**Hand-over note: customer visit, screw-fastening machines**

The customer builds screw-fastening machines for small appliance housings. Operators now drive four screws one by one, and that sets the pace of the line. They want a four-spindle automatic screwdriving head to bolt into each machine, 200 a year.

**Work**
- Four M3 x 10 pan head screws (ISO 7045), driven together. From the table's datum they lie 40 left/201 forward, 11 left/207, 20 right/175 and 23 left/170 mm.
- Screw seats are 70 mm above the table; sister products sit up to 5 mm higher or lower.
- Fitters must be able to change the pattern by hand, without new parts.
- Each screw needs its own torque cut-off, 0.3 to 2 N m, at 1000 rpm.
- Down, drive and up within 4 s, screw feeding not counted. Two shifts, dry indoor hall.
- When raised, at least 40 mm clear above the seats.

**Fit**
- The table is already drilled: two 31 mm through-holes, 170 apart, each midway between two M8 threads at 64. All six lie in one row; the datum is its middle.
- At most 280 wide, 450 deep and 1,100 mm above the table; at most 30 kg.
- Supplies: air at 5 to 7 bar in 8 mm tube; 30 V DC, 192 W running. Tell them about any peaks.
- Screws arrive through 10 x 7 mm hoses. They stock PH1 x 110 bits with the 6.35 mm hexagon.
- The machine provides guarding and control.

**Cost and our shop**
Build cost should stay under 2,500 euros. We are a small automation builder that machines its own parts. There is no money for moulds or casting patterns, and our lathe takes nothing over 500 mm.

**Design reasoning**

## What the work fixes

The closest screws are √(29² + 6²) = 29.6 mm apart. The table puts the supports in one row, and the screws average 188 mm in front of it, so everything overhangs.

There are three load cases:

- **Driving:** about 30 to 40 N on each bit.
- **Jammed:** the full air push at 7 bar, shared by four bits.
- **Tightening:** 2 N m on each spindle.

## Wide drivers over close screws

| Choice | Taken | Rejected, and why |
|---|---|---|
| Spindle drive | four inline electric screwdrivers with clutches | one motor and a gear head: each spindle would still need its own clutch; four servo spindles: too dear for the cost aim |
| Reaching the pattern | jointed, telescopic shafts | drivers directly above the screws: bodies about 37 wide cannot stand 29.6 apart |
| Stroke | one air cylinder | motor and ballscrew: only the end positions matter, so the cost buys nothing |
| Lowering the nozzles | spring-following second carriage | second cylinder: another valve and sequence |
| Guides | two round columns | rails: they need a machined back plate |

The drivers stand 42 apart, three in front and one behind. The worst shaft leans 43 mm over 173 between joint centres, or 14°, and 16° with its 18 mm float closed; I allow 20°. Bars on rows of holes and slotted arms set the nozzles by hand.

## One stroke, two jobs

The nozzle frame descends 55 mm and lands on an adjustable urethane-faced bolt. The driver plate continues to 125 mm, so the bits advance 70 through the nozzles. A long spring on the central rod keeps the frame down: 15 N at first, 37 N at the end.

A 32 mm bore with a 12 mm rod pulls 691 mm² × 0.5 MPa = 345 N. About 12 kg moves, or 118 N. A 25 mm bore with a 10 mm rod would pull 206 N, which leaves less for friction and throttling. At 0.7 MPa the 32 mm bore pushes 563 N, or 140 N a bit if all jam. A bit that jams alone can take the whole push once its float and the cushion close; bit and leaning shaft must still be checked for that.

Each shaft has an 18 mm float spring of about 0.96 N/mm, fitted 25 mm short. It gives about 28 N with the screw home and 37 N as it starts. A 12 mm cushion between rod and driver plate takes a little of that and is the reserve.

## Carrying the overhang

Driving thrust is 4 × 37 = 148 N. At 188 mm that makes 28 N m, or 14 N m a column. Taking the columns as held by their feet alone, with 430 mm free, a 30 mm column tilts 14,000 × 430/(210,000 × 39,800) = 0.0007 rad. That lifts the bits 0.14 mm. A 20 mm column would give five times as much. The table's holes just pass 30 mm, so I use it.

Long ball bushings, 123 mm each, guide both carriages. A rear arm with a leg to the table adds some support against leaning back; the feet carry most of it.

The four main plates are aluminium. In steel they would add about 7 kg and take the head from about 25 kg to 32 kg.

## Torque down a leaning shaft

The bought universal joints are rated 4 N m against the clutch's 2 N m; the maker's reduction for 16° at 1000 rpm has yet to be applied. Their inner yokes are in phase, so the bit turns evenly.

Two hardened rollers carry torque along the float's slot. They touch it 4.26 mm from the axis, so each takes 2,000/(2 × 4.26) = 235 N. With greased friction of 0.15 in the rollers' 3 mm bores, drag is 470 × 0.15 × 3/5 = 42 N at 2 N m, but only 6 N at the running 0.3 N m.

Two set screws on a flat lock each bit spindle to its shaft. This lets the bits be levelled however their shafts lean.

## Holding one screw, then letting it go

The screw enters at 30° and drops into two sprung jaws. Its head rests on 25° ramps 4 mm above the tips, so 6 mm of thread stands out and finds the hole first. The 5.6 mm head needs each jaw to move about 1.9 mm; 6° of swing gives 33 × sin 6° = 3.4 mm at the tip.

## Pieces for 200 heads a year

Without moulds or patterns, everything but the springs is cut from bar, tube and plate. Clamps are slit after boring, so their bores are cut in solid metal.

| Pieces | Material | Process |
|---|---|---|
| Columns | hardened shaft steel | sawn, ends ground: too long for our lathe |
| Fixed and sliding plates, stop arm, bars, feet, clamp rings | aluminium 6061-T6 | milled |
| Collars | aluminium 6061-T6 | turned, milled |
| Posts, leg, push spindle, rod, spring seat | steel C45 | turned, chromed |
| Rod bushes | phosphor bronze | turned |
| Chuck shanks | 42CrMo4 | sawn from hexagon bar, turned |
| Plungers, setting stubs, bit spindles | 42CrMo4 | turned, milled, ground |
| Shaft sleeves, rollers | 100Cr6 | turned, sleeves' slots milled, hardened, ground |
| Guide arms | steel C45 | milled, blackened |
| Guide tubes; guide sleeves | stainless 304; 303 | turned |
| Inlet tubes | stainless 304 | turned |
| Nozzle bodies | 42CrMo4 | milled, turned |
| Jaws | tool steel O1 | turned, milled, points hardened |
| Reserve rings | TPU | turned |
| Springs | spring steel | coiled |

## Bought parts, cords and hoses

I buy the cylinder and its elbows, the rod lock and its fitting, floating joint, drivers, ball bushings, universal joints, bits, PTFE-lined bushes, stop bolt and fasteners. The head ends at four driver sockets, two 8 mm air elbows, the rod lock's 8 mm fitting and four screw inlets. The lock's line must not switch with the cylinder's two: it needs a valve of its own in the machine, which opens once the cylinder has air and stays open when the stop button lifts the head. The machine's cords and hoses need slack for the stroke.

## Building it and changing a bit

1. Clamp the feet to the columns and slide on the stop assembly.
2. Clamp the lower collars, then screw the stop plate to them, so the columns do the centring. Push on the reserve rings.
3. Add the nozzle frame, its guides and nozzles, then the driver plate with its rod and springs.
4. With air on the rod lock, pass the cylinder's rod through it and screw both to the cylinder plate. Clamp the upper collars and screw the plate to them. Raise the head and shut off the air so that the rod lock grips, then add the drivers and last the shafts.
5. Level the bits, then set the stop and clutches on a sample part.

To change a bit, raise the head, shut off the air so that the rod lock grips, slacken the two stub screws, lower the spindle off its stub, swing the shaft aside and lift the spindle out. A third set screw then frees the bit.

## Check against the brief

| Target | Verdict |
|---|---|
| Four M3 x 10 at the given points | met by layout; feeding to be tested |
| Pattern changed by hand | met within the reach of the bars and arms and 20° of shaft lean, with one arm under the frame; a second one there would need another long guide sleeve, which is a new part, so each head is to come with spare guide tubes, three with long sleeves and one with a short, ready pressed; they aren't in the model yet |
| 0.3 to 2 N m each, 1000 rpm | speed and clutch range met by driver rating; above 2 × 28/42 = 1.3 N m, where the floats' drag passes the 28 N of their springs, the bit's hold on a seated screw is to be tested, as are the set screws at 2 N m |
| Seats at 70 ± 5 mm | met: stop moves 12 either way, and the reserve rings are pushed along to suit; each spindle can drop 5, but rise only 1.5 before its bit screw's hole enters the lower bush, so for the highest product the floats take the other 3.5 (17.1 of their 18, about 40 N) |
| 40 mm clear | met: 55 under the screw points, 50 with the highest product |
| 4 s | 0.63 down + 1.2 for 20 turns + 0.63 up = 2.5 s; to be tested |
| Table holes | met: 30 mm columns 170 apart in the 31 mm holes, foot holes at 64 |
| 280 x 450 x 1,100 mm | met: 252 x 400 x 1,059, of which the rod lock takes 60 |
| 30 kg | met by estimate: 25 kg specified, 24.8 by adding the pieces; to be weighed |
| Air, 30 V, 192 W | met: 4 × 48 W; each driver peaks at 10 A as its clutch trips, so 40 A if all trip together, which the customer has yet to confirm |
| Hoses and bits | met: inlet tubes for the 10 x 7 hose, 6.35 hexagon sockets |
| 200 a year, no moulds | no moulds: met, and the longest turned piece is 380 mm for the 500 mm lathe; 200 a year: not shown until the shop's hours per head are added up |
| 2,500 euros | not costed; served by hand-tool drivers, one cylinder and bar stock; parts and hours must be priced before release |
| Two shifts, dry indoor hall | the hall suits plated and blackened steel; life not shown: brushes, shaft springs and joints must be worked out for the yearly cycles |

Trade-offs:

- The rod lock grips when the supply goes, but not when only the lifting hose bursts. The head then sinks, though no faster than in work, as the lower elbow throttles the air that escapes. Fitters must therefore shut off the air before they reach in. The hazard stays open until a pilot-operated check valve, not in the model yet, is fitted at the lower port.
- At 2 N m, roller drag (42 N) exceeds the float spring's 28 to 37 N, so the bit may stop following its screw; to be tested. By then the screw's head is seated, and half a turn more sinks it only 0.5/2 = 0.25 mm, with a recess over 1 mm deep. If the bit still slips, a ball spline must replace the rollers and slot.
- The jaws' pin eyes are only 1.2 mm thick at the thinnest. A straight push they bear: even 563 N on one nozzle's four eyes makes 563/(4 × 1.2 × 4.9) = 24 MPa, far below O1's yield. A screw stuck across the jaws also pries them apart, which loads the eyes more and must still be checked.
- The landing force, estimated at 340 N, falls on one off-centre stop and is still to be tested, once its tilting load on the bushings is worked out.

## Sinking carriages

Without air, about 12 kg would sink to the stops and could crush a fitter's hand. So a spring-applied rod lock stands between the cylinder and its plate. It opens at 4 bar and grips when the air goes, with a specified 600 N against the 118 N that hang on it. It takes 60 of the 101 mm that the height limit leaves above the bare cylinder. The cylinder's rod is 60 longer for it, and four M6 x 80 screws pass through it into the cylinder.

The spare guide tubes are to be packed with each head. Both add to a cost that is still open.

design.py (build123d, millimetres) builds the pieces and their assembly, and ends with product, the parts list, where each made piece names the folder of its shop programs. Its other words: bodies: what moves as one, the first standing still; joins: how the copies of a body hold; joints: a tree, each at 0 in the pose drawn; stops: copies that meet at the end of a range; loops: pins that close a linkage; couples: gears, screws, belts and cables; followers: pushed along until they touch; springs: their two ends; cables: drawn only; order: each copy with the way it comes from, and how far; show: about six seconds of the product at work; stands: false if it is held, hung or bolted down; mounted: what a wall, door or bench holds; part_of: the larger machine; yearly: how many are made in a year; spec: the ratings, loads, sizes and flows of such a product; drives: what moves each axis; tools: tool points with their payload. Part 1 of 3:

FILE: design.py
"""Four-spindle automatic screwdriving head: one air cylinder, two carriages, four drivers on jointed shafts."""
from math import atan2, cos, degrees, hypot, radians, sin, sqrt, tan

from build123d import *


# Shop standards
LEAD_IN = 0.5
RAMP_L = 1  # a step of a few tenths on a shaft or in a bore is a cone of this length
PRESS = 0.05  # a shaft's oversize in a bored seat
RUNNING = 0.05  # a shaft's undersize in a bore
BUSHED = RUNNING + 0.04  # the same in a pressed bush, whose bore closes as it goes in
PITCH = {2: 0.4, 3: 0.5, 4: 0.7, 5: 0.8, 6: 1.0, 10: 1.5}
CLEARANCE = {3: 3.4, 4: 4.5, 5: 5.5, 6: 6.6, 8: 9.0}
SET_SCREW_D, SET_SCREW_TIP_R = 3, 1.15  # ISO 4026
HEAD_D = {2: 3.8, 3: 5.5, 4: 7.0, 5: 8.5, 6: 10.0}
KEY = {2: 1.5, 3: 2.5, 4: 3.0, 5: 4.0, 6: 5.0}
COUNTERBORE = {3: (6.0, 3.5), 4: (8.0, 4.5), 5: (9.5, 5.5), 6: (11.0, 6.5)}  # diameter, depth
WASHER = {5: (5.3, 10, 1), 10: (10.5, 20, 2)}  # ISO 7089: bore, outside, thickness
THIN_NUT_H, NUT_H = 5, 8.4  # M10, ISO 4035 and ISO 4032

# Travels
STROKE, APPROACH, CUSHION, FLOAT, JAW_SWING, SHAFT_LEAN = 125, 55, 12, 18, 6, 20  # the stop bolt sets the approach, 12 either way

# Columns, feet and collars
COLUMN_D, COLUMN_L, COLUMN_X = 30, 850, 85
COLUMN_XS = (-COLUMN_X, COLUMN_X)
COLUMN_HOLE_D = 30.05  # feet, collars and fixed plates slide on before they are clamped
SLIT = 2
FOOT_Z, FOOT_H, FOOT_FLANGE_T, FOOT_BOSS_D, FOOT_WAIST_D = 15, 30, 18, 44, 48
FOOT_HOLE_X, FOOT_EAR_R = 32, 9  # SHF30 shaft support: two M8 at 64
FOOT_LUG_W, FOOT_LUG_REACH, FOOT_SCREW_Y, FOOT_FILLET = 26, 34, -28, 3.5
COLLAR_D, COLLAR_H, COLLAR_SCREW_R, COLLAR_SEAT_X = 56, 30, 21.5, 10
COLLAR_PINCH_ZS = (8, 22)
COLLAR_HOLES = [(side * COLLAR_SCREW_R * cos(radians(30)), COLLAR_SCREW_R * sin(radians(30))) for side in (-1, 1)]
COLLAR_THREAD_L = 12
LOWER_COLLAR_TURNS, UPPER_COLLAR_TURNS = (-50, 50), (-90, 90)
BUMPER_D, BUMPER_H, BUMPER_BORE, BUMPER_GAP = 56, 20, 29.5, 2  # the rings are slid to just under the landed frame, as a reserve to the stop pad

# Fixed plates and the stop
CROSS_W, CROSS_CORNER_R, END_HOLE_Y, END_THREAD_L = 70, 2, 22, 12
TOP_PLATE_L, TOP_PLATE_T, TOP_PLATE_Z = 240, 15, 781
STOP_PLATE_L, STOP_PLATE_T, STOP_PLATE_Z = 230, 12, 127
STOP_PLATE_HOLES = (((0, 0), 25), ((-34, -8), 10))
STOP_ARM_X, STOP_ARM_W, STOP_ARM_T, STOP_ARM_FRONT, STOP_ARM_BACK = 39, 34, 15, -5, 130
STOP_ARM_Z = STOP_PLATE_Z + STOP_PLATE_T
STOP_ARM_SCREW, STOP_POST_AT, LEG_AT = (30, 4), (STOP_ARM_X, 20), (STOP_ARM_X - 3, 119)
STOP_POST_D, STOP_POST_L, STOP_POST_THREAD_L, STOP_BOLT_THREAD_L = 20, 60, 12, 36
STOP_BOLT_L, STOP_HEAD_H, STOP_PAD_D, STOP_PAD_H = 40, 6.4, 14, 10  # the urethane pad gives 0.9 and takes the landing with about 340 N
STOP_POST_Z = STOP_ARM_Z + STOP_ARM_T
LEG_D, LEG_THREAD_L = 12, 18

# Sliding plates
PLATE_W, PLATE_T, PLATE_BACK, PLATE_FRONT, PLATE_CORNER_R = 230, 15, 30, -270, 8
DRIVER_PLATE_Z, FRAME_Z = 640, 303
DRIVER_PLATE_TOP, FRAME_TOP = DRIVER_PLATE_Z + PLATE_T, FRAME_Z + PLATE_T
WINDOW_W, WINDOW_BACK, WINDOW_FRONT, WINDOW_R = 172, -63, -251, 7
HOLE_PITCH, SIDE_ROW_X, BACK_ROW_Y, FRONT_ROW_Y, FIRST_SIDE_Y = 12, 96, -55, -259, -73
SIDE_YS = [FIRST_SIDE_Y - 2 * HOLE_PITCH * k for k in range(8)]
ROW_XS = [-SIDE_ROW_X + HOLE_PITCH * k for k in range(17)]
SIDE_HOLES = [(side * SIDE_ROW_X, y) for side in (-1, 1) for y in SIDE_YS]
ROW_HOLES = [(x, y) for y in (BACK_ROW_Y, FRONT_ROW_Y) for x in ROW_XS]
HOSE_HOLE_AT, HOSE_HOLE_D = (-30, 2), 20
BUSHING_D, BUSHING_L, BUSHING_FLANGE, BUSHING_FLANGE_D, BUSHING_FLANGE_T, BUSHING_PCD = 45, 123, 58, 74, 10, 60  # LMK30L
BUSHING_SQUARE, BUSHING_SCREW_SINK = BUSHING_PCD / sqrt(2), 6.1
BUSHING_SEAL_D, BUSHING_SEAL_T, BUSHING_RIM_D, BUSHING_RIM_T, LIP_SQUEEZE = 40, 3, 36, 1, 0.6
BUSHING_SEAL_ZS = (BUSHING_FLANGE_T - BUSHING_L + BUSHING_RIM_T, BUSHING_FLANGE_T - BUSHING_RIM_T - BUSHING_SEAL_T)
BUSHING_HOLES = [(x + i * BUSHING_SQUARE / 2, j * BUSHING_SQUARE / 2) for x in COLUMN_XS for i in (-1, 1) for j in (-1, 1)]
BUMPER_Z = FRAME_Z - BUSHING_FLANGE_T - APPROACH - BUMPER_GAP - BUMPER_H
STOP_PAD_Z = FRAME_Z - APPROACH - STOP_PAD_H
LEG_L = STOP_ARM_Z - FOOT_Z

# Air cylinder SC32 x 125
LOCK_Z, LOCK_H, LOCK_FITTING_L = TOP_PLATE_Z + TOP_PLATE_T, 60, 20  # the rod lock, between the plate and the cylinder
CYLINDER_Z = LOCK_Z + LOCK_H
CAP_W, CAP_H, CYLINDER_L, TIE_SQUARE, PILOT_D, PILOT_H = 45, 28, 218, 33, 28, 15
CYLINDER_BORE, BARREL_D, PISTON_ROD_D, PISTON_H, CAP_SPIGOT, CHAMBER_D = 32, 37, 12, 30, 3.5, 18
PISTON_Z = CYLINDER_L - CAP_H - CAP_SPIGOT - PISTON_H
PISTON_ROD_END, PISTON_THREAD_L, FINE_PITCH = -47 - LOCK_H, 22, 1.25
PORT_D, PORT_L, PORT_ZS = 9.7, 8, (CAP_H / 2, CYLINDER_L - CAP_H / 2)  # G1/8
SLEEVE_NUT_D, SLEEVE_NUT_L, SLEEVE_NUT_THREAD = 10, 17, 14
TIE_HOLES = [(i * TIE_SQUARE / 2, j * TIE_SQUARE / 2) for i in (-1, 1) for j in (-1, 1)]
ELBOW_D, ELBOW_TUBE_Z, ELBOW_REACH, ELBOW_TURN = 18, 13, 23, -15

# Central rod
JOINT_Z, JOINT_H, JOINT_D, JOINT_HEX, JOINT_STUD_L, JOINT_SOCKET_L = 732, 31, 26, 17, 17, 15
LIFT_RECESS_D, LIFT_RECESS_H = 26, 8
PUSH_Z = DRIVER_PLATE_Z + LIFT_RECESS_H
PUSH_L = JOINT_Z - THIN_NUT_H - PUSH_Z
PUSH_SLIDE_D, PUSH_D, PUSH_FLANGE_D, PUSH_FLANGE_Z, PUSH_FLANGE_T, PUSH_FLATS, PUSH_THREAD_L = 14, 16, 22, 68, 4, 14, 17
CUSHION_BUSH_D, CUSHION_BUSH_L, CUSHION_FLANGE_D, CUSHION_FLANGE_T = 17, 6.5, 24, 3
PUSH_SLIDE_L = PLATE_T - LIFT_RECESS_H + CUSHION_FLANGE_T + CUSHION
LIFT_WASHER = (8.4, 24, 2)  # ISO 7093 M8, clamped between the rod's shoulder and the push spindle
LIFT_WASHER_Z = PUSH_Z - LIFT_WASHER[2]
HANGER_D, HANGER_L, HANGER_END_THREAD = 10, 380, 23
HANGER_STUD_D, HANGER_STUD_PITCH, HANGER_STUD_L, HANGER_RUN_OUT = 8, 1, 15, 1.5
HANGER_KEY, HANGER_KEY_L, HANGER_PILOT_D, HANGER_PILOT_L = 5, 6, 5.1, 9  # a hexagon key in its lower end tightens the rod
HANGER_Z = LIFT_WASHER_Z + HANGER_STUD_L - HANGER_L
FRAME_BUSH_D, FRAME_BUSH_L = 14, 14
SEAT_D, SEAT_H, SEAT_BORE = 16, 20, 10.3

# Drivers on their bars
BAR_W, BAR_T, BAR_CORNER_R, DRIVER_BAR_L, DRIVER_SLOT_L = 14, 12, 1, 220, 160
DRIVER_BAR_YS = SIDE_YS[3::2]
POST_Y = 2 * HOLE_PITCH
REAR_ROW, FRONT_ROW = DRIVER_BAR_YS[0] - POST_Y, DRIVER_BAR_YS[1] - POST_Y
DRIVER_PITCH, FIRST_DRIVER_X = 42, -54
DRIVERS = [*((FIRST_DRIVER_X + DRIVER_PITCH * k, FRONT_ROW) for k in range(3)), (FIRST_DRIVER_X + DRIVER_PITCH / 2, REAR_ROW)]
DRIVER_TURNS, RING_TURNS = (0, 0, 0, 90), (0, 0, 0, 180)
POST_D, POST_L, POST_THREAD_L = 10, 47, 12
POST_Z = DRIVER_PLATE_TOP + BAR_T
RING_D, RING_T, RING_EAR_W, RING_FILLET, RING_SLIT, RING_SCREW_X, RING_SEAT_Y, RING_THREAD_Y = 40, 12, 13, 4, 1.6, -16.3, -5.5, 2
RING_Z = POST_Z + POST_L
DRIVER_Z = RING_Z + RING_T

# Electric screwdriver, measured from the top of its clamp ring
NOSE_D, NOSE_FLANGE_D, GEAR_CASE_D, OUTPUT_D, CHUCK_END, CHUCK_DEPTH = 26, 32, 29, 10, -43, 24  # socket DIN 3126 F6.3
HEX, HEX_L, HEX_CHAMFER, HEX_GROOVE_D, HEX_GROOVE_R, HEX_GROOVE_DOWN = 6.35, 25, 0.7, 4.7, 2.5, 9.5  # DIN 3126 E6.3, on chuck shank and bit
HEX_CORNER_R = HEX / sqrt(3)
CHUCK_BALL_D, CHUCK_BALL_R, CHUCK_BALL_Z = 2.5, 3.65, CHUCK_END + CHUCK_DEPTH - HEX_GROOVE_DOWN
SHELL_ROWS = [(5, 16.2, -16.2, 16.2), (12, 16.8, -16.8, 16.8), (40, 16.8, -16.8, 16.8), (70, 16.8, -16.8, 16.8), (90, 17, -17.6, 17.2),
              (104, 17.7, -20.2, 18), (115, 18.4, -22, 19.2), (125, 18.4, -20.8, 20), (134, 18, -18.4, 18.4), (146, 18, -18, 18),
              (158, 18, -18, 18), (162, 17.4, -17.4, 17.4), (164, 15.5, -15.5, 15.5)]  # height, half width, front, back
SHELL_TOP, SHELL_HEAD_BORE, SHELL_WALL = SHELL_ROWS[-1][0], 31, 3
SHELL_RIM_D, SHELL_RIM_ZS = 37.6, (158, 162)
CHEEK_ROWS, CHEEK_DEPTH = [(61, 6, -15), (69, 9, -19.5), (88, 9.5, -20.5), (105, 10.5, -23), (117, 10, -23.2), (127, 9, -21.2), (133, 6, -16.5)], 14  # round the lever: height, half width, front
SHELL_SCREWS, HANGER_LOOP_R = ((-12, 113.5), (-10, 155)), 6.5
VENT_Z, VENT_PITCH, VENT_COUNT, VENT_Y = 139, 2.8, 6, -9
LEVER_W, LEVER_PAD_D, LEVER_PAD_Z = 12, 15, 105
LEVER_SIDE = [(-15.5, 71), (-21, 71), (-22.3, 88), (-25, 105), (-24.5, 116), (-22, 128), (-16.5, 128)]
SUN_D, PLANET_R, PLANET_H, STAGE_ZS, STAGE_RATIO = 7, 7, 7, (26, 39), 4
MOTOR_Z, MOTOR_L, MOTOR_SHAFT_D, BRUSH_Z = 52, 58, 3, 103
MOTOR_BEARING_ZS = (MOTOR_Z, MOTOR_Z + MOTOR_L - 3)
CLUTCH_BALL_D, CLUTCH_BALL_R, CLUTCH_Z = 4, 8.3, 16
SOCKET_Y, SOCKET_D, BOARD_Z, BOARD_H, SWITCH_Z = 3, 15, 116, 34, 124

# Jointed shafts, measured down from the centre of the upper joint
YOKE_D, YOKE_L, YOKE_BORE, YOKE_FLOOR, YOKE_PIN_Z, BLOCK_W, TRUNNION_D, SPRING_PIN_D = 12, 17, 6, 7.5, 12.5, 6, 3, 2
STUB_D, SHANK_TOP = YOKE_BORE - RUNNING, YOKE_L + HEX_L
UPPER_JOINT_Z, SHAFT_L = DRIVER_Z + CHUCK_END + CHUCK_DEPTH - SHANK_TOP, 173
SLEEVE_D, SLEEVE_BORE, SLEEVE_TOP, SLEEVE_L, SLEEVE_TAPER, STEM_D = 12, 8, -61, 56, 5, 6.5
CROSS_SCREW_Z, PLUNGER_END = -68, -91
SLEEVE_BORE_L = SLEEVE_TOP - PLUNGER_END + FLOAT  # the plunger bottoms before its rollers meet the slot's end
GREASE_HOLE_D, GREASE_HOLE_Z = 2, SLEEVE_TOP - SLEEVE_BORE_L + 1.5  # it also vents the bore
ROLLER_D, ROLLER_BORE, ROLLER_L, ROLLER_SEAT_D, ROLLER_SEAT_X = 5, 3, 3.9, 5.5, 3  # two greased rollers carry the torque along the slot
CROSS_SCREW_D, CROSS_SCREW_L, CROSS_THREAD_D, CROSS_THREAD_L, CROSS_HEAD_D, CROSS_HEAD_H = 2.97, 14, 2, 4, 5, 2
SLEEVE_SLOT_W, SLEEVE_SLOT_SPARE = ROLLER_D + 0.1, 1

# Bit spindles. Each slides 14 on its setting stub, so that the bits stand level however their shafts lean.
# To change a bit, with the head up and the air shut off: slacken the stub's screws, swing the shaft aside and lift the spindle out of its guide.
SETTING_STUB_END, STUB_FLAT_X, STUB_FLAT_ZS = -52, 2, (-50, -25)  # from the centre of the lower joint
SPINDLE_D, SPINDLE_L, STUB_SOCKET_L = 10, 164, 30
STUB_SCREW_ZS, STUB_SCREW_L, BIT_SCREW_L = (SPINDLE_L - 11, SPINDLE_L - 5), 3, 2
BIT_SOCKET_HEX, BIT_SOCKET_L, BROACH_PILOT_D, CHIP_ROOM_D, CHIP_ROOM_L = HEX + RUNNING, 15, 6.5, 7.6, 5  # the hexagon drives the bit and the floor pushes it
BIT_SCREW_Z = BIT_SOCKET_L - HEX_GROOVE_DOWN  # the set screw lies in the bit's groove and only keeps it in
BIT_SCREW_R = HEX_GROOVE_D / 2 + HEX_GROOVE_R - sqrt(HEX_GROOVE_R**2 - SET_SCREW_TIP_R**2)
BIT_D, BIT_L, BIT_NECK_L = 4, 110, 3
POINT_D, POINT_CORE, POINT_ROOT_W, POINT_FLUTE_L = 1.27, 1.0, 0.5, 2.8  # ISO 8764-1 PH1: g, b, e, l; the wings are 0.5 at the tip
POINT_END_ANGLE, POINT_ANGLE, FLUTE_TAPER, FLUTE_RUN_OUT, ROOT_ANGLE, FLANK_ANGLE = 18, 26.5, 7, 18, 138, 92

# Adjuster bars, arms and guides
ADJUSTERS = (((ROW_XS[3], BACK_ROW_Y), (ROW_XS[1], FRONT_ROW_Y)), ((ROW_XS[11], BACK_ROW_Y), (ROW_XS[11], FRONT_ROW_Y)))
ADJUSTER_SPAN, ADJUSTER_END, ADJUSTER_SLOT = BACK_ROW_Y - FRONT_ROW_Y, 8, 2
ADJUSTER_HOLES = [(0, -HOLE_PITCH * k) for k in range(1, 17)]
NOZZLES = ((-40, -201), (-11, -207), (20, -175), (-23, -170))
INLET_TURNS = (60, -120, -120, 60)
ARM_W, ARM_T, ARM_L, ARM_SLOT, ARM_SLIT, ARM_SCREW_X = 20, 12, 62, (24, 55), 2, 13
ARM_Z, UNDER_ARM_Z = FRAME_TOP + BAR_T, FRAME_Z - ARM_T
GUIDE_D, GUIDE_H, GUIDE_LIP_T, GUIDE_LIP_BORE, GUIDE_EXTRA = 19, 23, 2, 12.5, ARM_Z - UNDER_ARM_Z
TUBE_D, TUBE_BORE, TUBE_Z = 15, 11, 199
ARM_BORE = TUBE_D + 0.1  # the tube stays as drawn, within 0.08 either way; the arm slides along it before it is clamped
TUBE_SPIGOT_D, TUBE_SPIGOT_L, TUBE_NECK_D, TUBE_BUSH_DEPTH = 14.7, 8, 14.4, 53
TUBE_SPIGOT_Z = ARM_Z + ARM_T - TUBE_Z
TUBE_L = TUBE_SPIGOT_Z + GUIDE_H - GUIDE_LIP_T
BIT_BUSH_D, BIT_BUSH_L, BIT_BUSH_PRESS, BORE_RELIEF = 12, 12, 0.04, 0.2  # ISO 3547 10 x 12 x 12, both in one reamed bore of the tube

# Nozzle for M3 pan head screws, measured from the lower end of its guide tube
NOZZLE_THREAD_D, NOZZLE_PITCH, NOZZLE_THREAD_L, NOZZLE_RELIEF_D, NOZZLE_RELIEF_L, NECK_D, NECK_L = 12, 1, 14, 10.5, 2, 14, 6
CORE_T, JAW_W, CORE_END, CORE_FILLET, PASSAGE_D = 10, 15, -33.5, 2.5, 6
TAIL_ROOM_D, TAIL_ROOM_L = 8, 10  # for the bit's hexagon, when the head is set for long screws
INLET_ANGLE, INLET_D, INLET_L, INLET_JUNCTION_Z, INLET_SEAT, INLET_FACE, INLET_BOSS_R, INLET_HOLE_D = 30, 8, 28, -30, 16, 22, 5, 8.1
INLET_MOUTH_D, INLET_TAPER = 7.4, 8  # the feed hose, 10 x 7, stretches over the tube; the mouth is wider than its bore, so the screw meets no ledge
PIVOT_X, PIVOT_Z, PIVOT_D, PIVOT_L, PIVOT_PLAY = 8, -20, 2.5, 18, 0.1
LUG_T, LUG_H, LUG_X, LUG_PLAY = 5, 6, 10.5, 0.2
LUG_BORE = PIVOT_D - 0.01  # the pin, ISO 2338 m6, is pressed into the lug, and the jaw rocks on its ends
JAW_SIDE = [(10.5, -7.5), (13, -23), (10, -38), (3, -53)]  # top, widest, start of the point, tip
JAW_TIP_Z = JAW_SIDE[-1][1]
JAW_GAP, JAW_STEP_Z, JAW_TAIL_X, JAW_POCKET_H, JAW_POCKET_X, JAW_POCKET_R = 0.1, -34, 6.6, 10, 11.2, 1.3
JAW_EYE_X, JAW_EYE_TOP = 5.5, PIVOT_Z + LUG_H / 2  # the inner face of the two eyes that carry the pin
FUNNEL_D, THROAT_D, RAMP_ANGLE = 6.35, 3.175, 25  # each funnel runs out as a ramp that is wider than the screw's head, which so bears square to the split
FED_HEAD_D, HEAD_SEAT = 5.6, 4  # ISO 7045 M3; its head waits this far above the jaws' tips
FUNNEL_Z = JAW_TIP_Z + HEAD_SEAT + (FUNNEL_D / cos(radians(RAMP_ANGLE)) - FED_HEAD_D) / 2 / tan(radians(RAMP_ANGLE))
JAW_SPRING_Z, JAW_SPRING_XS, JAW_SPRING_SEAT_D = -11.5, (4, 9.5), 3.8

# Set for M3 x 10, whose point meets the work 6 under the jaws: the floats give 13.6 as it starts and still 3.6 when it is home
BIT_REACH = 9  # beyond the jaws at the end of an empty stroke
BIT_TIP_Z = TUBE_Z + JAW_TIP_Z - BIT_REACH + STROKE - APPROACH
SPINDLE_Z = BIT_TIP_Z + BIT_L - BIT_SOCKET_L

# Coil springs: wire, outside diameter, active coils, free length, fitted length
CUSHION_SPRING = (2.2, 21, 7, 72, PUSH_FLANGE_Z - (PLATE_T - LIFT_RECESS_H) - CUSHION_FLANGE_T)
LONG_SPRING = (1.4, 14.5, 53, 355, LIFT_WASHER_Z - FRAME_TOP - SEAT_H)
SHAFT_SPRING = (1.2, 12, 17, 69, -SLEEVE_TOP - YOKE_L)  # 25 to 42 N and 460 to 780 MPa over the float
JAW_SPRING = (0.4, 3.5, 4, 7.7, JAW_SPRING_XS[1] - JAW_SPRING_XS[0])

# Cap screws: size, length. Threads that are not undone to set the head or change a bit take medium threadlocker.
SCREWS = {"Foot screw": (5, 25), "Collar pinch screw": (5, 25), "Lower collar screw": (5, 16), "Upper collar screw": (5, 20), "Stop arm screw": (5, 20),
          "Stop post screw": (6, 30), "Leg screw": (6, 30), "Bushing screw": (6, 16), "Cylinder screw": (6, 80), "Bar screw": (5, 25),
          "Arm screw": (5, 25), "Arm pinch screw": (4, 12), "Post screw": (5, 20), "Ring screw": (4, 16), "Ring pinch screw": (3, 12)}

UP = (Align.CENTER, Align.CENTER, Align.MIN)
DOWN = (Align.CENTER, Align.CENTER, Align.MAX)


# ---------------------------------------------------------------- features

def stepped(steps, edge=LEAD_IN):
    """The side (radius, height) of a shaft of rising steps (diameter, from, to), its outer corners chamfered."""
    radii, side = [0, *(d / 2 for d, _, _ in steps), 0], []
    for k, (d, low, high) in enumerate(steps, 1):
        r = d / 2
        side += [(r - edge, low), (r, low + edge)] if r - radii[k - 1] > edge + 0.1 else [(r, low)]
        side += [(r, high - edge), (r - edge, high)] if r - radii[k + 1] > edge + 0.1 else [(r, high)]
    return side


def bored(steps, edge=LEAD_IN):
    """The side of a through bore of rising steps, with a lead-in at both mouths."""
    side = [(d / 2, z) for d, low, high in steps for z in (low, high)]
    (r0, z0), (r1, z1) = side[0], side[-1]
    return [(r0 + edge, z0), (r0, z0 + edge), *side[1:-1], (r1, z1 - edge), (r1 + edge, z1)]


def turned(outside, inside=None, mode=Mode.ADD):
    """Revolves a side about Z, solid or round a bore."""
    inside = inside or [(0, outside[0][1]), (0, outside[-1][1])]
    with BuildSketch(Plane.XZ) as section:
        Polygon(*outside, *inside[::-1], align=None)
    revolve(section.sketch, Axis.Z, mode=mode)


def ring(outside, bore, low, high, mode=Mode.ADD):
    """A plain ring or disc about Z."""
    turned([(outside / 2, low), (outside / 2, high)], [(bore / 2, low), (bore / 2, high)], mode)


def hexagon(across_flats, low, high, mode=Mode.ADD):
    with BuildSketch(Plane.XY.offset(low)) as section:
        RegularPolygon(across_flats / 2, 6, major_radius=False)
    extrude(section.sketch, high - low, mode=mode)


def drilled(d, depth):
    """A flat-bottomed or through hole, down from each current location."""
    Cylinder(d / 2, depth, align=DOWN, mode=Mode.SUBTRACT)


def tap_drill(d, pitch=None):
    return round(d - (pitch or PITCH[d]) + 0.01, 1)


def tapped(d, depth, pitch=None):
    """A blind thread, drilled three pitches deeper."""
    drilled(d, depth)
    drilled(tap_drill(d, pitch), depth + 3 * (pitch or PITCH[d]))


def counterbored(size, depth):
    drilled(CLEARANCE[size], depth)
    drilled(*COUNTERBORE[size])


def seat(d, depth):
    """A bored seat with a lead-in at both ends."""
    drilled(d, depth)
    Cone(d / 2, d / 2 + LEAD_IN, LEAD_IN, align=DOWN, mode=Mode.SUBTRACT)
    with Locations((0, 0, -depth)):
        Cone(d / 2 + LEAD_IN, d / 2, LEAD_IN, align=UP, mode=Mode.SUBTRACT)


def facing(origin, outward):
    """The place on a face whose normal is outward."""
    return Plane(origin, z_dir=outward).location


def level(points, z):
    return [(x, y, z) for x, y in points]


def rounded_rectangle(x0, x1, y0, y1, r):
    with BuildSketch() as outline:
        with Locations(((x0 + x1) / 2, (y0 + y1) / 2)):
            RectangleRounded(x1 - x0, y1 - y0, r)
    return outline.sketch


def collar_holes(turns):
    """Where the collars' screws pass through a fixed plate."""
    return [tuple((Pos(x, 0) * Rot(Z=turn) * Pos(*hole)).position)[:2] for x, turn in zip(COLUMN_XS, turns) for hole in COLLAR_HOLES]


def end_holes(length, thickness):
    return [((side * length / 2, y, thickness / 2), (side, 0, 0)) for side in (-1, 1) for y in (-END_HOLE_Y, END_HOLE_Y)]


# ---------------------------------------------------------------- the stand

COLUMN_SIDE = stepped([(COLUMN_D, 0, COLUMN_L)])


def make_column():
    with BuildPart() as column:
        turned(COLUMN_SIDE)
    return column.part


def foot_outline():
    lean = (FOOT_WAIST_D / 2 - FOOT_EAR_R) / FOOT_HOLE_X  # the flanks touch waist and ears
    rise = sqrt(1 - lean**2)
    flank = [(FOOT_WAIST_D / 2 * lean, FOOT_WAIST_D / 2 * rise), (FOOT_HOLE_X + FOOT_EAR_R * lean, FOOT_EAR_R * rise)]
    half = flank + [(x, -y) for x, y in flank[::-1]]
    with BuildSketch() as outline:
        Polygon(*[(-x, y) for x, y in half], *half[::-1], align=None)
        Circle(FOOT_WAIST_D / 2)
        with GridLocations(2 * FOOT_HOLE_X, 0, 2, 1):
            Circle(FOOT_EAR_R)
        Rectangle(FOOT_LUG_W, FOOT_LUG_REACH, align=(Align.CENTER, Align.MAX))
        fillet([v for v in outline.vertices() if abs(abs(v.X) - FOOT_LUG_W / 2) < 0.01 and -FOOT_LUG_REACH + 1 < v.Y < 0], FOOT_FILLET)
    return outline.sketch


def make_foot():
    with BuildPart() as foot:
        extrude(foot_outline(), FOOT_FLANGE_T, dir=(0, 0, 1))
        Cylinder(FOOT_BOSS_D / 2, FOOT_H, align=UP)
        with Locations((0, 0, FOOT_H)):
            seat(COLUMN_HOLE_D, FOOT_H)
        with Locations(*[(side * FOOT_HOLE_X, 0, FOOT_FLANGE_T) for side in (-1, 1)]):
            drilled(CLEARANCE[8], FOOT_FLANGE_T)
        with Locations(facing((FOOT_LUG_W / 2, FOOT_SCREW_Y, FOOT_FLANGE_T / 2), (1, 0, 0))):
            drilled(CLEARANCE[5], FOOT_LUG_W / 2)
            drilled(5, FOOT_LUG_W)
        Box(SLIT, FOOT_LUG_REACH, FOOT_H, align=(Align.CENTER, Align.MAX, Align.MIN), mode=Mode.SUBTRACT)
    return foot.part


COLLAR_SIDE, COLLAR_BORE = stepped([(COLLAR_D, 0, COLLAR_H)]), bored([(COLUMN_HOLE_D, 0, COLLAR_H)])


def make_collar():
    with BuildPart() as collar:
        turned(COLLAR_SIDE, COLLAR_BORE)
        with Locations(*[facing((COLLAR_SEAT_X, -COLLAR_SCREW_R, z), (1, 0, 0)) for z in COLLAR_PINCH_ZS]):
            Cylinder(COUNTERBORE[5][0] / 2, COLLAR_D, align=UP, mode=Mode.SUBTRACT)
            drilled(CLEARANCE[5], COLLAR_SEAT_X)
            drilled(5, COLLAR_D)
        with Locations(*[facing((x, y, 0), (0, 0, -1)) for x, y in COLLAR_HOLES]):
            tapped(5, COLLAR_THREAD_L)
        Box(SLIT, COLLAR_D, COLLAR_H, align=(Align.CENTER, Align.MAX, Align.MIN), mode=Mode.SUBTRACT)
    return collar.part


BUMPER_SIDE, BUMPER_INSIDE = stepped([(BUMPER_D, 0, BUMPER_H)], 1), bored([(BUMPER_BORE, 0, BUMPER_H)], 1)


def make_bumper_ring():
    with BuildPart() as bumper:
        turned(BUMPER_SIDE, BUMPER_INSIDE)
    return bumper.part


def cross_outline(length):
    return rounded_rectangle(-length / 2, length / 2, -CROSS_W / 2, CROSS_W / 2, CROSS_CORNER_R)


def cross_plate(length, thickness):
    """What both fixed plates have: the column bores and two threads in each end."""
    extrude(cross_outline(length), thickness)
    with Locations(*[(x, 0, thickness) for x in COLUMN_XS]):
        seat(COLUMN_HOLE_D, thickness)
    with Locations(*[facing(*hole) for hole in end_holes(length, thickness)]):
        tapped(6, END_THREAD_L)


def make_cylinder_plate():
    with BuildPart() as plate:
        cross_plate(TOP_PLATE_L, TOP_PLATE_T)
        with Locations((0, 0, TOP_PLATE_T)):
            seat(PILOT_D, TOP_PLATE_T)
        with Locations(*level(collar_holes(UPPER_COLLAR_TURNS), TOP_PLATE_T)):
            counterbored(5, TOP_PLATE_T)
        with Locations(*[facing((x, y, 0), (0, 0, -1)) for x, y in TIE_HOLES]):
            counterbored(6, TOP_PLATE_T)
    return plate.part


def make_stop_plate():
    with BuildPart() as plate:
        cross_plate(STOP_PLATE_L, STOP_PLATE_T)
        for at, d in (*STOP_PLATE_HOLES, (STOP_ARM_SCREW, 5)):
            with Locations((*at, STOP_PLATE_T)):
                drilled(d, STOP_PLATE_T)
        with Locations(*[facing((x, y, 0), (0, 0, -1)) for x, y in collar_holes(LOWER_COLLAR_TURNS)]):
            counterbored(5, STOP_PLATE_T)
        with Locations(facing((*STOP_POST_AT, 0), (0, 0, -1))):
            counterbored(6, STOP_PLATE_T)
    return plate.part


def stop_arm_outline():
    return rounded_rectangle(STOP_ARM_X - STOP_ARM_W / 2, STOP_ARM_X + STOP_ARM_W / 2, STOP_ARM_FRONT, STOP_ARM_BACK, BAR_CORNER_R)


def make_stop_arm():
    with BuildPart() as arm:
        extrude(stop_arm_outline(), STOP_ARM_T)
        with Locations(*level((STOP_POST_AT, LEG_AT), STOP_ARM_T)):
            drilled(CLEARANCE[6], STOP_ARM_T)
        with Locations((*STOP_ARM_SCREW, STOP_ARM_T)):
            counterbored(5, STOP_ARM_T)
    return arm.part


STOP_POST_SIDE, LEG_SIDE = stepped([(STOP_POST_D, 0, STOP_POST_L)]), stepped([(LEG_D, 0, LEG_L)])


def make_stop_post():
    with BuildPart() as post:
        turned(STOP_POST_SIDE)
        with Locations(facing((0, 0, 0), (0, 0, -1))):
            tapped(6, STOP_POST_THREAD_L)
        with Locations((0, 0, STOP_POST_L)):
            tapped(10, STOP_BOLT_THREAD_L)
    return post.part


def make_stay_leg():
    with BuildPart() as leg:
        turned(LEG_SIDE)
        with Locations((0, 0, LEG_L)):
            tapped(6, LEG_THREAD_L)
    return leg.part


# ---------------------------------------------------------------- the carriages

def plate_outline():
    with BuildSketch() as outline:
        with Locations((0, (PLATE_BACK + PLATE_FRONT) / 2)):
            Rectangle(PLATE_W, PLATE_BACK - PLATE_FRONT)
        fillet(outline.vertices().group_by(Axis.Y)[0], PLATE_CORNER_R)
        fillet(outline.vertices().group_by(Axis.Y)[-1], CROSS_CORNER_R)
    return outline.sketch


def window_outline():
    return rounded_rectangle(-WINDOW_W / 2, WINDOW_W / 2, WINDOW_FRONT, WINDOW_BACK, WINDOW_R)


def sliding_plate(m5_holes):
    """What both sliding plates have: the window, the bushings' seats and threads, and rows of M5 threads."""
    extrude(plate_outline(), PLATE_T)
    extrude(window_outline(), PLATE_T, mode=Mode.SUBTRACT)
    with Locations(*[(x, 0, PLATE_T) for x in COLUMN_XS]):
        seat(BUSHING_D, PLATE_T)
    with Locations(*level(BUSHING_HOLES, PLATE_T)):
        drilled(6, PLATE_T)
    with Locations(*level(m5_holes, PLATE_T)):
        drilled(5, PLATE_T)


def make_driver_plate():
    with BuildPart() as plate:
        sliding_plate(SIDE_HOLES)
        with Locations((0, 0, PLATE_T)):
            seat(CUSHION_BUSH_D, PLATE_T)
        Cylinder(LIFT_RECESS_D / 2, LIFT_RECESS_H, align=UP, mode=Mode.SUBTRACT)
    return plate.part


def make_nozzle_frame():
    with BuildPart() as frame:
        sliding_plate(SIDE_HOLES + ROW_HOLES)
        with Locations((0, 0, PLATE_T)):
            seat(FRAME_BUSH_D, PLATE_T)
        with Locations((*HOSE_HOLE_AT, PLATE_T)):
            drilled(HOSE_HOLE_D, PLATE_T)
    return frame.part


PUSH_SIDE = stepped([(PUSH_SLIDE_D - BUSHED, 0, PUSH_SLIDE_L), (PUSH_D, PUSH_SLIDE_L, PUSH_FLANGE_Z),
                     (PUSH_FLANGE_D, PUSH_FLANGE_Z, PUSH_FLANGE_Z + PUSH_FLANGE_T), (PUSH_D, PUSH_FLANGE_Z + PUSH_FLANGE_T, PUSH_L)], 0.3)


def make_push_spindle():
    with BuildPart() as spindle:
        turned(PUSH_SIDE)
        with Locations((0, 0, PUSH_L)):
            tapped(10, PUSH_THREAD_L, FINE_PITCH)
            with GridLocations(0, PUSH_FLATS + PUSH_D, 1, 2):
                Box(PUSH_D, PUSH_D, PUSH_L - PUSH_FLANGE_Z - PUSH_FLANGE_T, align=DOWN, mode=Mode.SUBTRACT)
        with Locations(facing((0, 0, 0), (0, 0, -1))):
            tapped(HANGER_STUD_D, PUSH_THREAD_L, HANGER_STUD_PITCH)
    return spindle.part


HANGER_SHOULDER = HANGER_L - HANGER_STUD_L
HANGER_SIDE = stepped([(HANGER_D, 0, HANGER_SHOULDER), (HANGER_STUD_D, HANGER_SHOULDER, HANGER_L)], 1)


def make_hanger_rod():
    with BuildPart() as rod:
        turned(HANGER_SIDE)
        ring(HANGER_PILOT_D, 0, 0, HANGER_PILOT_L, Mode.SUBTRACT)
        hexagon(HANGER_KEY, 0, HANGER_KEY_L, Mode.SUBTRACT)
    return rod.part


CUSHION_BUSH_SIDE = stepped([(CUSHION_BUSH_D + PRESS, -CUSHION_BUSH_L, 0), (CUSHION_FLANGE_D, 0, CUSHION_FLANGE_T)], 0.3)
CUSHION_BUSH_BORE = bored([(PUSH_SLIDE_D, -CUSHION_BUSH_L, CUSHION_FLANGE_T)], 0.3)


def make_cushion_bush():
    with BuildPart() as bush:
        turned(CUSHION_BUSH_SIDE, CUSHION_BUSH_BORE)
    return bush.part


FRAME_BUSH_SIDE, FRAME_BUSH_BORE = stepped([(FRAME_BUSH_D + PRESS, 0, FRAME_BUSH_L)]), bored([(HANGER_D + 0.1, 0, FRAME_BUSH_L)])


def make_frame_bush():
    with BuildPart() as bush:
        turned(FRAME_BUSH_SIDE, FRAME_BUSH_BORE)
    return bush.part


SEAT_SIDE, SEAT_INSIDE = stepped([(SEAT_D, 0, SEAT_H)], 0.3), bored([(SEAT_BORE, 0, SEAT_H)], 0.3)


def make_spring_seat():
    with BuildPart() as sleeve:
        turned(SEAT_SIDE, SEAT_INSIDE)
    return sleeve.part


def make_spring(wire, outside, coils, free, fitted):
    with BuildPart() as spring:  # the room that its coils fill
        ring(outside, outside - 2 * wire, 0, fitted)
    return spring.part


def driver_bar_outline():
    return rounded_rectangle(-DRIVER_BAR_L / 2, DRIVER_BAR_L / 2, -BAR_W / 2, BAR_W / 2, BAR_CORNER_R)


def driver_bar_slot():
    with BuildSketch() as slot:
        SlotCenterToCenter(DRIVER_SLOT_L, CLEARANCE[5])
    return slot.sketch


def make_driver_bar():
    with BuildPart() as bar:
        extrude(driver_bar_outline(), BAR_T)
        extrude(driver_bar_slot(), BAR_T, mode=Mode.SUBTRACT)
        with Locations(*[(side * SIDE_ROW_X, 0, BAR_T) for side in (-1, 1)]):
            drilled(CLEARANCE[5], BAR_T)
    return bar.part


POST_SIDE = stepped([(POST_D, 0, POST_L)], 0.3)


def make_driver_post():
    with BuildPart() as post:
        turned(POST_SIDE)
        with Locations((0, 0, POST_L)):
            tapped(4, POST_THREAD_L)
        with Locations(facing((0, 0, 0), (0, 0, -1))):
            tapped(5, POST_THREAD_L)
    return post.part


def clamp_ring_outline():
    with BuildSketch() as outline:
        Circle(RING_D / 2)
        SlotCenterToCenter(2 * POST_Y, RING_EAR_W, rotation=90)
        fillet([v for v in outline.vertices() if abs(hypot(v.X, v.Y) - RING_D / 2) < 0.01 and abs(v.Y) > 1], RING_FILLET)
    return outline.sketch


def make_clamp_ring():
    with BuildPart() as clamp:
        extrude(clamp_ring_outline(), RING_T)
        with Locations((0, 0, RING_T)):
            seat(NOSE_D, RING_T)
            with GridLocations(0, 2 * POST_Y, 1, 2):
                counterbored(4, RING_T)
        with Locations(facing((RING_SCREW_X, RING_SEAT_Y, RING_T / 2), (0, -1, 0))):
            Cylinder(COUNTERBORE[3][0] / 2, RING_D, align=UP, mode=Mode.SUBTRACT)
            drilled(CLEARANCE[3], RING_THREAD_Y - RING_SEAT_Y)
            drilled(3, RING_D)
        Box(RING_D, RING_SLIT, RING_T, align=(Align.MAX, Align.CENTER, Align.MIN), mode=Mode.SUBTRACT)
    return clamp.part


def adjuster_outline():
    return rounded_rectangle(-BAR_W / 2, BAR_W / 2, -ADJUSTER_SPAN - ADJUSTER_END, ADJUSTER_END, BAR_CORNER_R)


def adjuster_slot():
    """The front hole is long, so that the bar can lie askew."""
    with BuildSketch() as slot:
        with Locations((0, -ADJUSTER_SPAN - ADJUSTER_SLOT / 2)):
            SlotCenterToCenter(ADJUSTER_SLOT, CLEARANCE[5], rotation=90)
    return slot.sketch


def make_adjuster_bar():
    with BuildPart() as bar:
        extrude(adjuster_outline(), BAR_T)
        extrude(adjuster_slot(), BAR_T, mode=Mode.SUBTRACT)
        with Locations((0, 0, BAR_T)):
            drilled(CLEARANCE[5], BAR_T)
        with Locations(*level(ADJUSTER_HOLES, BAR_T)):
            drilled(5, BAR_T)
    return bar.part


def arm_outline():
    with BuildSketch() as outline:
        Circle(ARM_W / 2)
        Rectangle(ARM_L, ARM_W, align=(Align.MIN, Align.CENTER))
        fillet(outline.vertices().group_by(Axis.X)[-1], 2)
    return outline.sketch


def arm_slot():
    with BuildSketch() as slot:
        with Locations((sum(ARM_SLOT) / 2, 0)):
            SlotCenterToCenter(ARM_SLOT[1] - ARM_SLOT[0], CLEARANCE[5])
    return slot.sketch


def make_guide_arm():
    with BuildPart() as arm:
        extrude(arm_outline(), ARM_T)
        extrude(arm_slot(), ARM_T, mode=Mode.SUBTRACT)
        with Locations((0, 0, ARM_T)):
            seat(ARM_BORE, ARM_T)
        with Locations(facing((ARM_SCREW_X, ARM_W / 2, ARM_T / 2), (0, 1, 0))):  # pinch screw
            counterbored(4, ARM_W / 2)
            drilled(4, ARM_W)
        Box(ARM_SLOT[0], ARM_SLIT, ARM_T, align=(Align.MIN, Align.CENTER, Align.MIN), mode=Mode.SUBTRACT)
    return arm.part


TUBE_SPIGOT_TOP, TUBE_FLOOR, TUBE_THREAD_L = TUBE_SPIGOT_Z + TUBE_SPIGOT_L, TUBE_L - TUBE_BUSH_DEPTH, NOZZLE_THREAD_L + 3
TUBE_SIDE = stepped([(TUBE_D, 0, TUBE_SPIGOT_Z - RAMP_L), (TUBE_SPIGOT_D + PRESS, TUBE_SPIGOT_Z, TUBE_SPIGOT_TOP), (TUBE_NECK_D, TUBE_SPIGOT_TOP + RAMP_L, TUBE_L)], 0.3)
TUBE_BUSH_ZS = (TUBE_FLOOR + LEAD_IN, TUBE_L - BIT_BUSH_L)
TUBE_RELIEF_ZS = (TUBE_FLOOR + BIT_BUSH_L + 3, TUBE_BUSH_ZS[1] - RAMP_L)
TUBE_INSIDE = bored([(NOZZLE_THREAD_D, 0, TUBE_THREAD_L), (TUBE_BORE, TUBE_THREAD_L, TUBE_FLOOR), (BIT_BUSH_D, TUBE_FLOOR, TUBE_RELIEF_ZS[0] - RAMP_L),
                     (BIT_BUSH_D + BORE_RELIEF, *TUBE_RELIEF_ZS), (BIT_BUSH_D, TUBE_BUSH_ZS[1], TUBE_L)], 0.3)


def make_guide_tube():
    with BuildPart() as tube:
        turned(TUBE_SIDE, TUBE_INSIDE)
    return tube.part


def guide_sleeve_sides(extra):
    """Outside and bore; extra is what a sleeve reaches further down to an arm under the frame. Its lip stops on the tube's end and lets the bushes out."""
    skirt = [(TUBE_D + BORE_RELIEF, -extra, -RAMP_L)] if extra else []
    seat_top, lip_z = TUBE_SPIGOT_L + RAMP_L, GUIDE_H - GUIDE_LIP_T
    return (stepped([(GUIDE_D, -extra, GUIDE_H)]),
            bored([*skirt, (TUBE_SPIGOT_D, 0, seat_top), (TUBE_NECK_D + 0.1, seat_top + RAMP_L, lip_z), (GUIDE_LIP_BORE, lip_z, GUIDE_H)], 0.3))


def make_guide_sleeve():
    with BuildPart() as sleeve:
        turned(*guide_sleeve_sides(0))
    return sleeve.part


def make_long_guide_sleeve():
    with BuildPart() as sleeve:
        turned(*guide_sleeve_sides(GUIDE_EXTRA))
    return sleeve.part


# ---------------------------------------------------------------- the nozzle

def on_inlet(along, outward=0.0):
    """A point (y, z) measured along the inlet from where it meets the bit's passage."""
    a = radians(INLET_ANGLE)
    return along * sin(a) + outward * cos(a), INLET_JUNCTION_Z + along * cos(a) - outward * sin(a)


INLET_WAY = (0, sin(radians(INLET_ANGLE)), cos(radians(INLET_ANGLE)))


def nozzle_core_outline(top=-NECK_L):
    half, (peak_y, peak_z), slope = JAW_W / 2, on_inlet(INLET_FACE, INLET_BOSS_R), tan(radians(INLET_ANGLE))
    roots = [(half, peak_z - (peak_y - half) / slope), (half, peak_z + (peak_y - half) * slope)]
    with BuildSketch(Plane.YZ) as outline:
        Polygon((-half, top), (-half, CORE_END), (half, CORE_END), roots[0], (peak_y, peak_z), roots[1], (half, top), align=None)
        fillet([v for v in outline.vertices() if any(hypot(v.X - y, v.Y - z) < 0.01 for y, z in roots)], CORE_FILLET)
    return outline.sketch


NECK_SIDE = [(NECK_D / 2, -NECK_L), (NECK_D / 2, 0), (NOZZLE_RELIEF_D / 2, 0), (NOZZLE_RELIEF_D / 2, NOZZLE_RELIEF_L),
             (NOZZLE_THREAD_D / 2, NOZZLE_RELIEF_L), (NOZZLE_THREAD_D / 2, NOZZLE_THREAD_L - 0.8), (NOZZLE_THREAD_D / 2 - 0.8, NOZZLE_THREAD_L)]


def make_nozzle_body():
    with BuildPart() as body:
        extrude(nozzle_core_outline(), CORE_T / 2, both=True)
        turned(NECK_SIDE)
        with Locations((0, 0, PIVOT_Z)):
            Box(2 * LUG_X, LUG_T, LUG_H)
        with Locations((0, 0, NOZZLE_THREAD_L)):
            drilled(PASSAGE_D, NOZZLE_THREAD_L - CORE_END)
            drilled(TAIL_ROOM_D, TAIL_ROOM_L)
        with Locations(facing((0, *on_inlet(INLET_SEAT)), INLET_WAY)):
            Cylinder(INLET_HOLE_D / 2, INLET_L, align=UP, mode=Mode.SUBTRACT)
            drilled(PASSAGE_D, INLET_SEAT)
        for side in (-1, 1):
            with Locations(facing((side * PIVOT_X, -LUG_T / 2, PIVOT_Z), (0, -1, 0))):
                drilled(LUG_BORE, LUG_T)
            with Locations(facing((side * CORE_T / 2, 0, JAW_SPRING_Z), (side, 0, 0))):
                drilled(JAW_SPRING_SEAT_D, CORE_T / 2 - JAW_SPRING_XS[0])
    return body.part


INLET_TAPER_Z = INLET_L - (INLET_MOUTH_D - PASSAGE_D) / 2 / tan(radians(INLET_TAPER))
INLET_INSIDE = [(PASSAGE_D / 2, 0), (PASSAGE_D / 2, INLET_TAPER_Z), (INLET_MOUTH_D / 2, INLET_L)]


def make_inlet_tube():
    with BuildPart() as tube:
        turned([(INLET_D / 2, 0), (INLET_D / 2, INLET_L)], INLET_INSIDE)
    return tube.part


def jaw_pocket():
    with BuildSketch(Plane.YZ) as pocket:
        with Locations((0, PIVOT_Z)):
            RectangleRounded(LUG_T + LUG_PLAY, JAW_POCKET_H, JAW_POCKET_R)
    return pocket.sketch


def make_jaw():
    top, widest, shoulder, tip = JAW_SIDE
    with BuildPart() as jaw:
        with BuildSketch(Plane.XZ):
            with BuildLine():
                ThreePointArc(top, widest, shoulder)
                Polyline(shoulder, tip, (0, tip[1]), (0, top[1]), top)
            make_face()
        revolve(axis=Axis.Z)
        with BuildSketch(Plane.XZ):  # closing face, the flat that shuts on the body, the eyes, and room for the tail to rock
            Polygon((JAW_GAP, tip[1]), (2 * widest[0], tip[1]), (2 * widest[0], top[1]), (JAW_TAIL_X, top[1]),
                    (JAW_TAIL_X, JAW_EYE_TOP), (JAW_EYE_X, JAW_EYE_TOP), (JAW_EYE_X, PIVOT_Z - LUG_H),
                    (CORE_T / 2, PIVOT_Z - LUG_H), (CORE_T / 2, JAW_STEP_Z), (JAW_GAP, JAW_STEP_Z), align=None)
        extrude(amount=JAW_W / 2, both=True, mode=Mode.INTERSECT)
        with Locations((0, 0, FUNNEL_Z)):
            Cylinder(FUNNEL_D / 2, -FUNNEL_Z, rotation=(0, 0, 180), align=UP, mode=Mode.SUBTRACT)
            Sphere(FUNNEL_D / 2, rotation=(0, 0, 180), mode=Mode.SUBTRACT)
            with Locations(Rot(Y=RAMP_ANGLE) * Rot(Z=180)):
                drilled(FUNNEL_D, -FUNNEL_Z)
            drilled(THROAT_D, -FUNNEL_Z)
        extrude(jaw_pocket(), JAW_POCKET_X, mode=Mode.SUBTRACT)
        with Locations(facing((0, 0, JAW_SPRING_Z), (-1, 0, 0))):
            drilled(JAW_SPRING_SEAT_D, JAW_SPRING_XS[1])
        with Locations(facing((PIVOT_X, JAW_W / 2, PIVOT_Z), (0, 1, 0))):
            drilled(PIVOT_D + PIVOT_PLAY, JAW_W)
    return jaw.part


# ---------------------------------------------------------------- the jointed shaft

def cross_hole(d, z, along=(1, 0, 0)):
    with Locations(facing((0, 0, z), along)):
        Cylinder(d / 2, 2 * YOKE_D, mode=Mode.SUBTRACT)


def power_shank(end):
    """The standard hexagon with its chamfer and groove, down from its end."""
    hexagon(HEX, end - HEX_L, end)
    turned([(HEX_CORNER_R + HEX_CHAMFER, end - 2 * HEX_CHAMFER), (HEX_CORNER_R + HEX_CHAMFER, end)], [(HEX_CORNER_R - HEX_CHAMFER, end)], Mode.SUBTRACT)
    with Locations((0, 0, end - HEX_GROOVE_DOWN)):
        Torus(HEX_GROOVE_D / 2 + HEX_GROOVE_R, HEX_GROOVE_R, mode=Mode.SUBTRACT)


SHANK_STUB_SIDE = [(STUB_D / 2 - 0.3, YOKE_FLOOR), (STUB_D / 2, YOKE_FLOOR + 0.3), (STUB_D / 2, YOKE_L)]


def make_chuck_shank():
    with BuildPart() as shank:
        power_shank(SHANK_TOP)
        turned(SHANK_STUB_SIDE)
        cross_hole(SPRING_PIN_D, YOKE_PIN_Z)
    return shank.part


PLUNGER_SIDE = stepped([(SLEEVE_BORE - RUNNING, PLUNGER_END, -YOKE_L), (STUB_D, -YOKE_L, -YOKE_FLOOR)], 0.3)

def make_plunger():
    with BuildPart() as plunger:
        turned(PLUNGER_SIDE)
        cross_hole(SPRING_PIN_D, -YOKE_PIN_Z)
        cross_hole(ROLLER_BORE, CROSS_SCREW_Z)
        with Locations(*[facing((side * ROLLER_SEAT_X, 0, CROSS_SCREW_Z), (-side, 0, 0)) for side in (-1, 1)]):
            drilled(ROLLER_SEAT_D, SLEEVE_BORE)
    return plunger.part


ROLLER_SIDE, ROLLER_INSIDE = stepped([(ROLLER_D, 0, ROLLER_L)], 0.1), bored([(ROLLER_BORE, 0, ROLLER_L)], 0.1)


def make_float_roller():
    with BuildPart() as roller:
        turned(ROLLER_SIDE, ROLLER_INSIDE)
    return roller.part


SLEEVE_END, STEM_END = YOKE_FLOOR - SHAFT_L, YOKE_L - SHAFT_L
SLEEVE_SIDE = [(STUB_D / 2 - 0.3, SLEEVE_END), (STUB_D / 2, SLEEVE_END + 0.3), (STUB_D / 2, STEM_END), (STEM_D / 2, STEM_END),
               (STEM_D / 2, SLEEVE_TOP - SLEEVE_L - SLEEVE_TAPER), (SLEEVE_D / 2, SLEEVE_TOP - SLEEVE_L), (SLEEVE_D / 2, SLEEVE_TOP - 0.3), (SLEEVE_D / 2 - 0.3, SLEEVE_TOP)]


def sleeve_slot():
    with BuildSketch(Plane.YZ) as slot:
        with Locations((0, CROSS_SCREW_Z - (FLOAT + SLEEVE_SLOT_SPARE) / 2)):
            SlotOverall(FLOAT + SLEEVE_SLOT_SPARE + ROLLER_D, SLEEVE_SLOT_W, rotation=90)
    return slot.sketch


def make_shaft_sleeve():
    with BuildPart() as sleeve:
        turned(SLEEVE_SIDE)
        with Locations((0, 0, SLEEVE_TOP)):
            drilled(SLEEVE_BORE, SLEEVE_BORE_L)
            Cone(SLEEVE_BORE / 2, SLEEVE_BORE / 2 + 0.3, 0.3, align=DOWN, mode=Mode.SUBTRACT)
        extrude(sleeve_slot(), SLEEVE_D, both=True, mode=Mode.SUBTRACT)
        cross_hole(GREASE_HOLE_D, GREASE_HOLE_Z)
        cross_hole(SPRING_PIN_D, YOKE_PIN_Z - SHAFT_L)
    return sleeve.part


SETTING_STUB_SIDE = stepped([(STUB_D, SETTING_STUB_END, -YOKE_FLOOR)])


def make_setting_stub():
    low, high = STUB_FLAT_ZS
    with BuildPart() as stub:
        turned(SETTING_STUB_SIDE)
        with Locations((STUB_FLAT_X, 0, low)):
            Box(STUB_D, STUB_D, high - low, align=(Align.MIN, Align.CENTER, Align.MIN), mode=Mode.SUBTRACT)
        cross_hole(SPRING_PIN_D, -YOKE_PIN_Z)
    return stub.part


SPINDLE_SIDE, BROACHED_L = stepped([(SPINDLE_D - RUNNING, 0, SPINDLE_L)]), BIT_SOCKET_L - CHIP_ROOM_L


def make_bit_spindle():
    with BuildPart() as spindle:
        turned(SPINDLE_SIDE)
        turned([(CHIP_ROOM_D / 2, 0), (BROACH_PILOT_D / 2, (CHIP_ROOM_D - BROACH_PILOT_D) / 2), (BROACH_PILOT_D / 2, BROACHED_L),
                (CHIP_ROOM_D / 2, BROACHED_L), (CHIP_ROOM_D / 2, BIT_SOCKET_L)], [(0, 0), (0, BIT_SOCKET_L)], Mode.SUBTRACT)
        hexagon(BIT_SOCKET_HEX, 0, BROACHED_L, Mode.SUBTRACT)
        with Locations((0, 0, SPINDLE_L)):
            drilled(YOKE_BORE, STUB_SOCKET_L)
            Cone(YOKE_BORE / 2, YOKE_BORE / 2 + 0.3, 0.3, align=DOWN, mode=Mode.SUBTRACT)
        with Locations(*[facing((0, SPINDLE_D / 2, z), (0, 1, 0)) for z in (BIT_SCREW_Z, *STUB_SCREW_ZS)]):
            drilled(SET_SCREW_D, SPINDLE_D / 2)
    return spindle.part


# ---------------------------------------------------------------- bought: bit, bushes and stop bolt

def flute_section(z, root):
    """One of the point's flutes at z, its root so far from the axis."""
    heel = (root + POINT_ROOT_W / 2 / tan(radians(ROOT_ANGLE / 2)), POINT_ROOT_W / 2)
    rim = (heel[0] + BIT_D * cos(radians(FLANK_ANGLE / 2)) / 2, heel[1] + BIT_D * sin(radians(FLANK_ANGLE / 2)) / 2)
    with BuildSketch(Plane.XY.offset(z)) as section:
        Polygon((root, 0), (heel[0], -heel[1]), (rim[0], -rim[1]), (root + BIT_D, 0), rim, heel, align=None)
    return section.sketch


def make_bit():
    """The tail's end is at z = 0 and the point is down."""
    datum = POINT_D / 2 * tan(radians(POINT_END_ANGLE)) - BIT_L
    taper, run_out = tan(radians(FLUTE_TAPER)), tan(radians(FLUTE_RUN_OUT))
    root = POINT_CORE / 2 + POINT_FLUTE_L * taper
    rows = [(datum - 1, POINT_CORE / 2 - taper), (datum + POINT_FLUTE_L, root), (datum + POINT_FLUTE_L + BIT_D / 2 / run_out, root + BIT_D / 2)]
    with BuildPart() as flute:
        loft([flute_section(*row) for row in rows], ruled=True)
    with BuildPart() as bit:
        power_shank(0)
        turned([(POINT_D / 2, datum), (BIT_D / 2, datum + (BIT_D - POINT_D) / 2 / tan(radians(POINT_ANGLE))), (BIT_D / 2, -HEX_L - BIT_NECK_L), (HEX / 2 - 0.1, -HEX_L)],
               [(0, -BIT_L), (0, -HEX_L)])
        with PolarLocations(0, 4, 45):
            add(flute.part, mode=Mode.SUBTRACT)
    return bit.part


def make_bit_bush():
    with BuildPart() as bush:  # its seam is left out
        turned(stepped([(BIT_BUSH_D + BIT_BUSH_PRESS, 0, BIT_BUSH_L)], 0.3), bored([(SPINDLE_D, 0, BIT_BUSH_L)], 0.2))
    return bush.part


def make_stop_bolt():
    with BuildPart() as bolt:
        add(make_nut(10, 16, STOP_HEAD_H))
        turned([(4.4, -STOP_BOLT_L), (5, 0.6 - STOP_BOLT_L), (5, STOP_HEAD_H)])
    return bolt.part


def make_stop_pad():
    with BuildPart() as pad:
        turned([(STOP_PAD_D / 2, 0), (STOP_PAD_D / 2, STOP_PAD_H - 1), (STOP_PAD_D / 2 - 1, STOP_PAD_H)])
    return pad.part
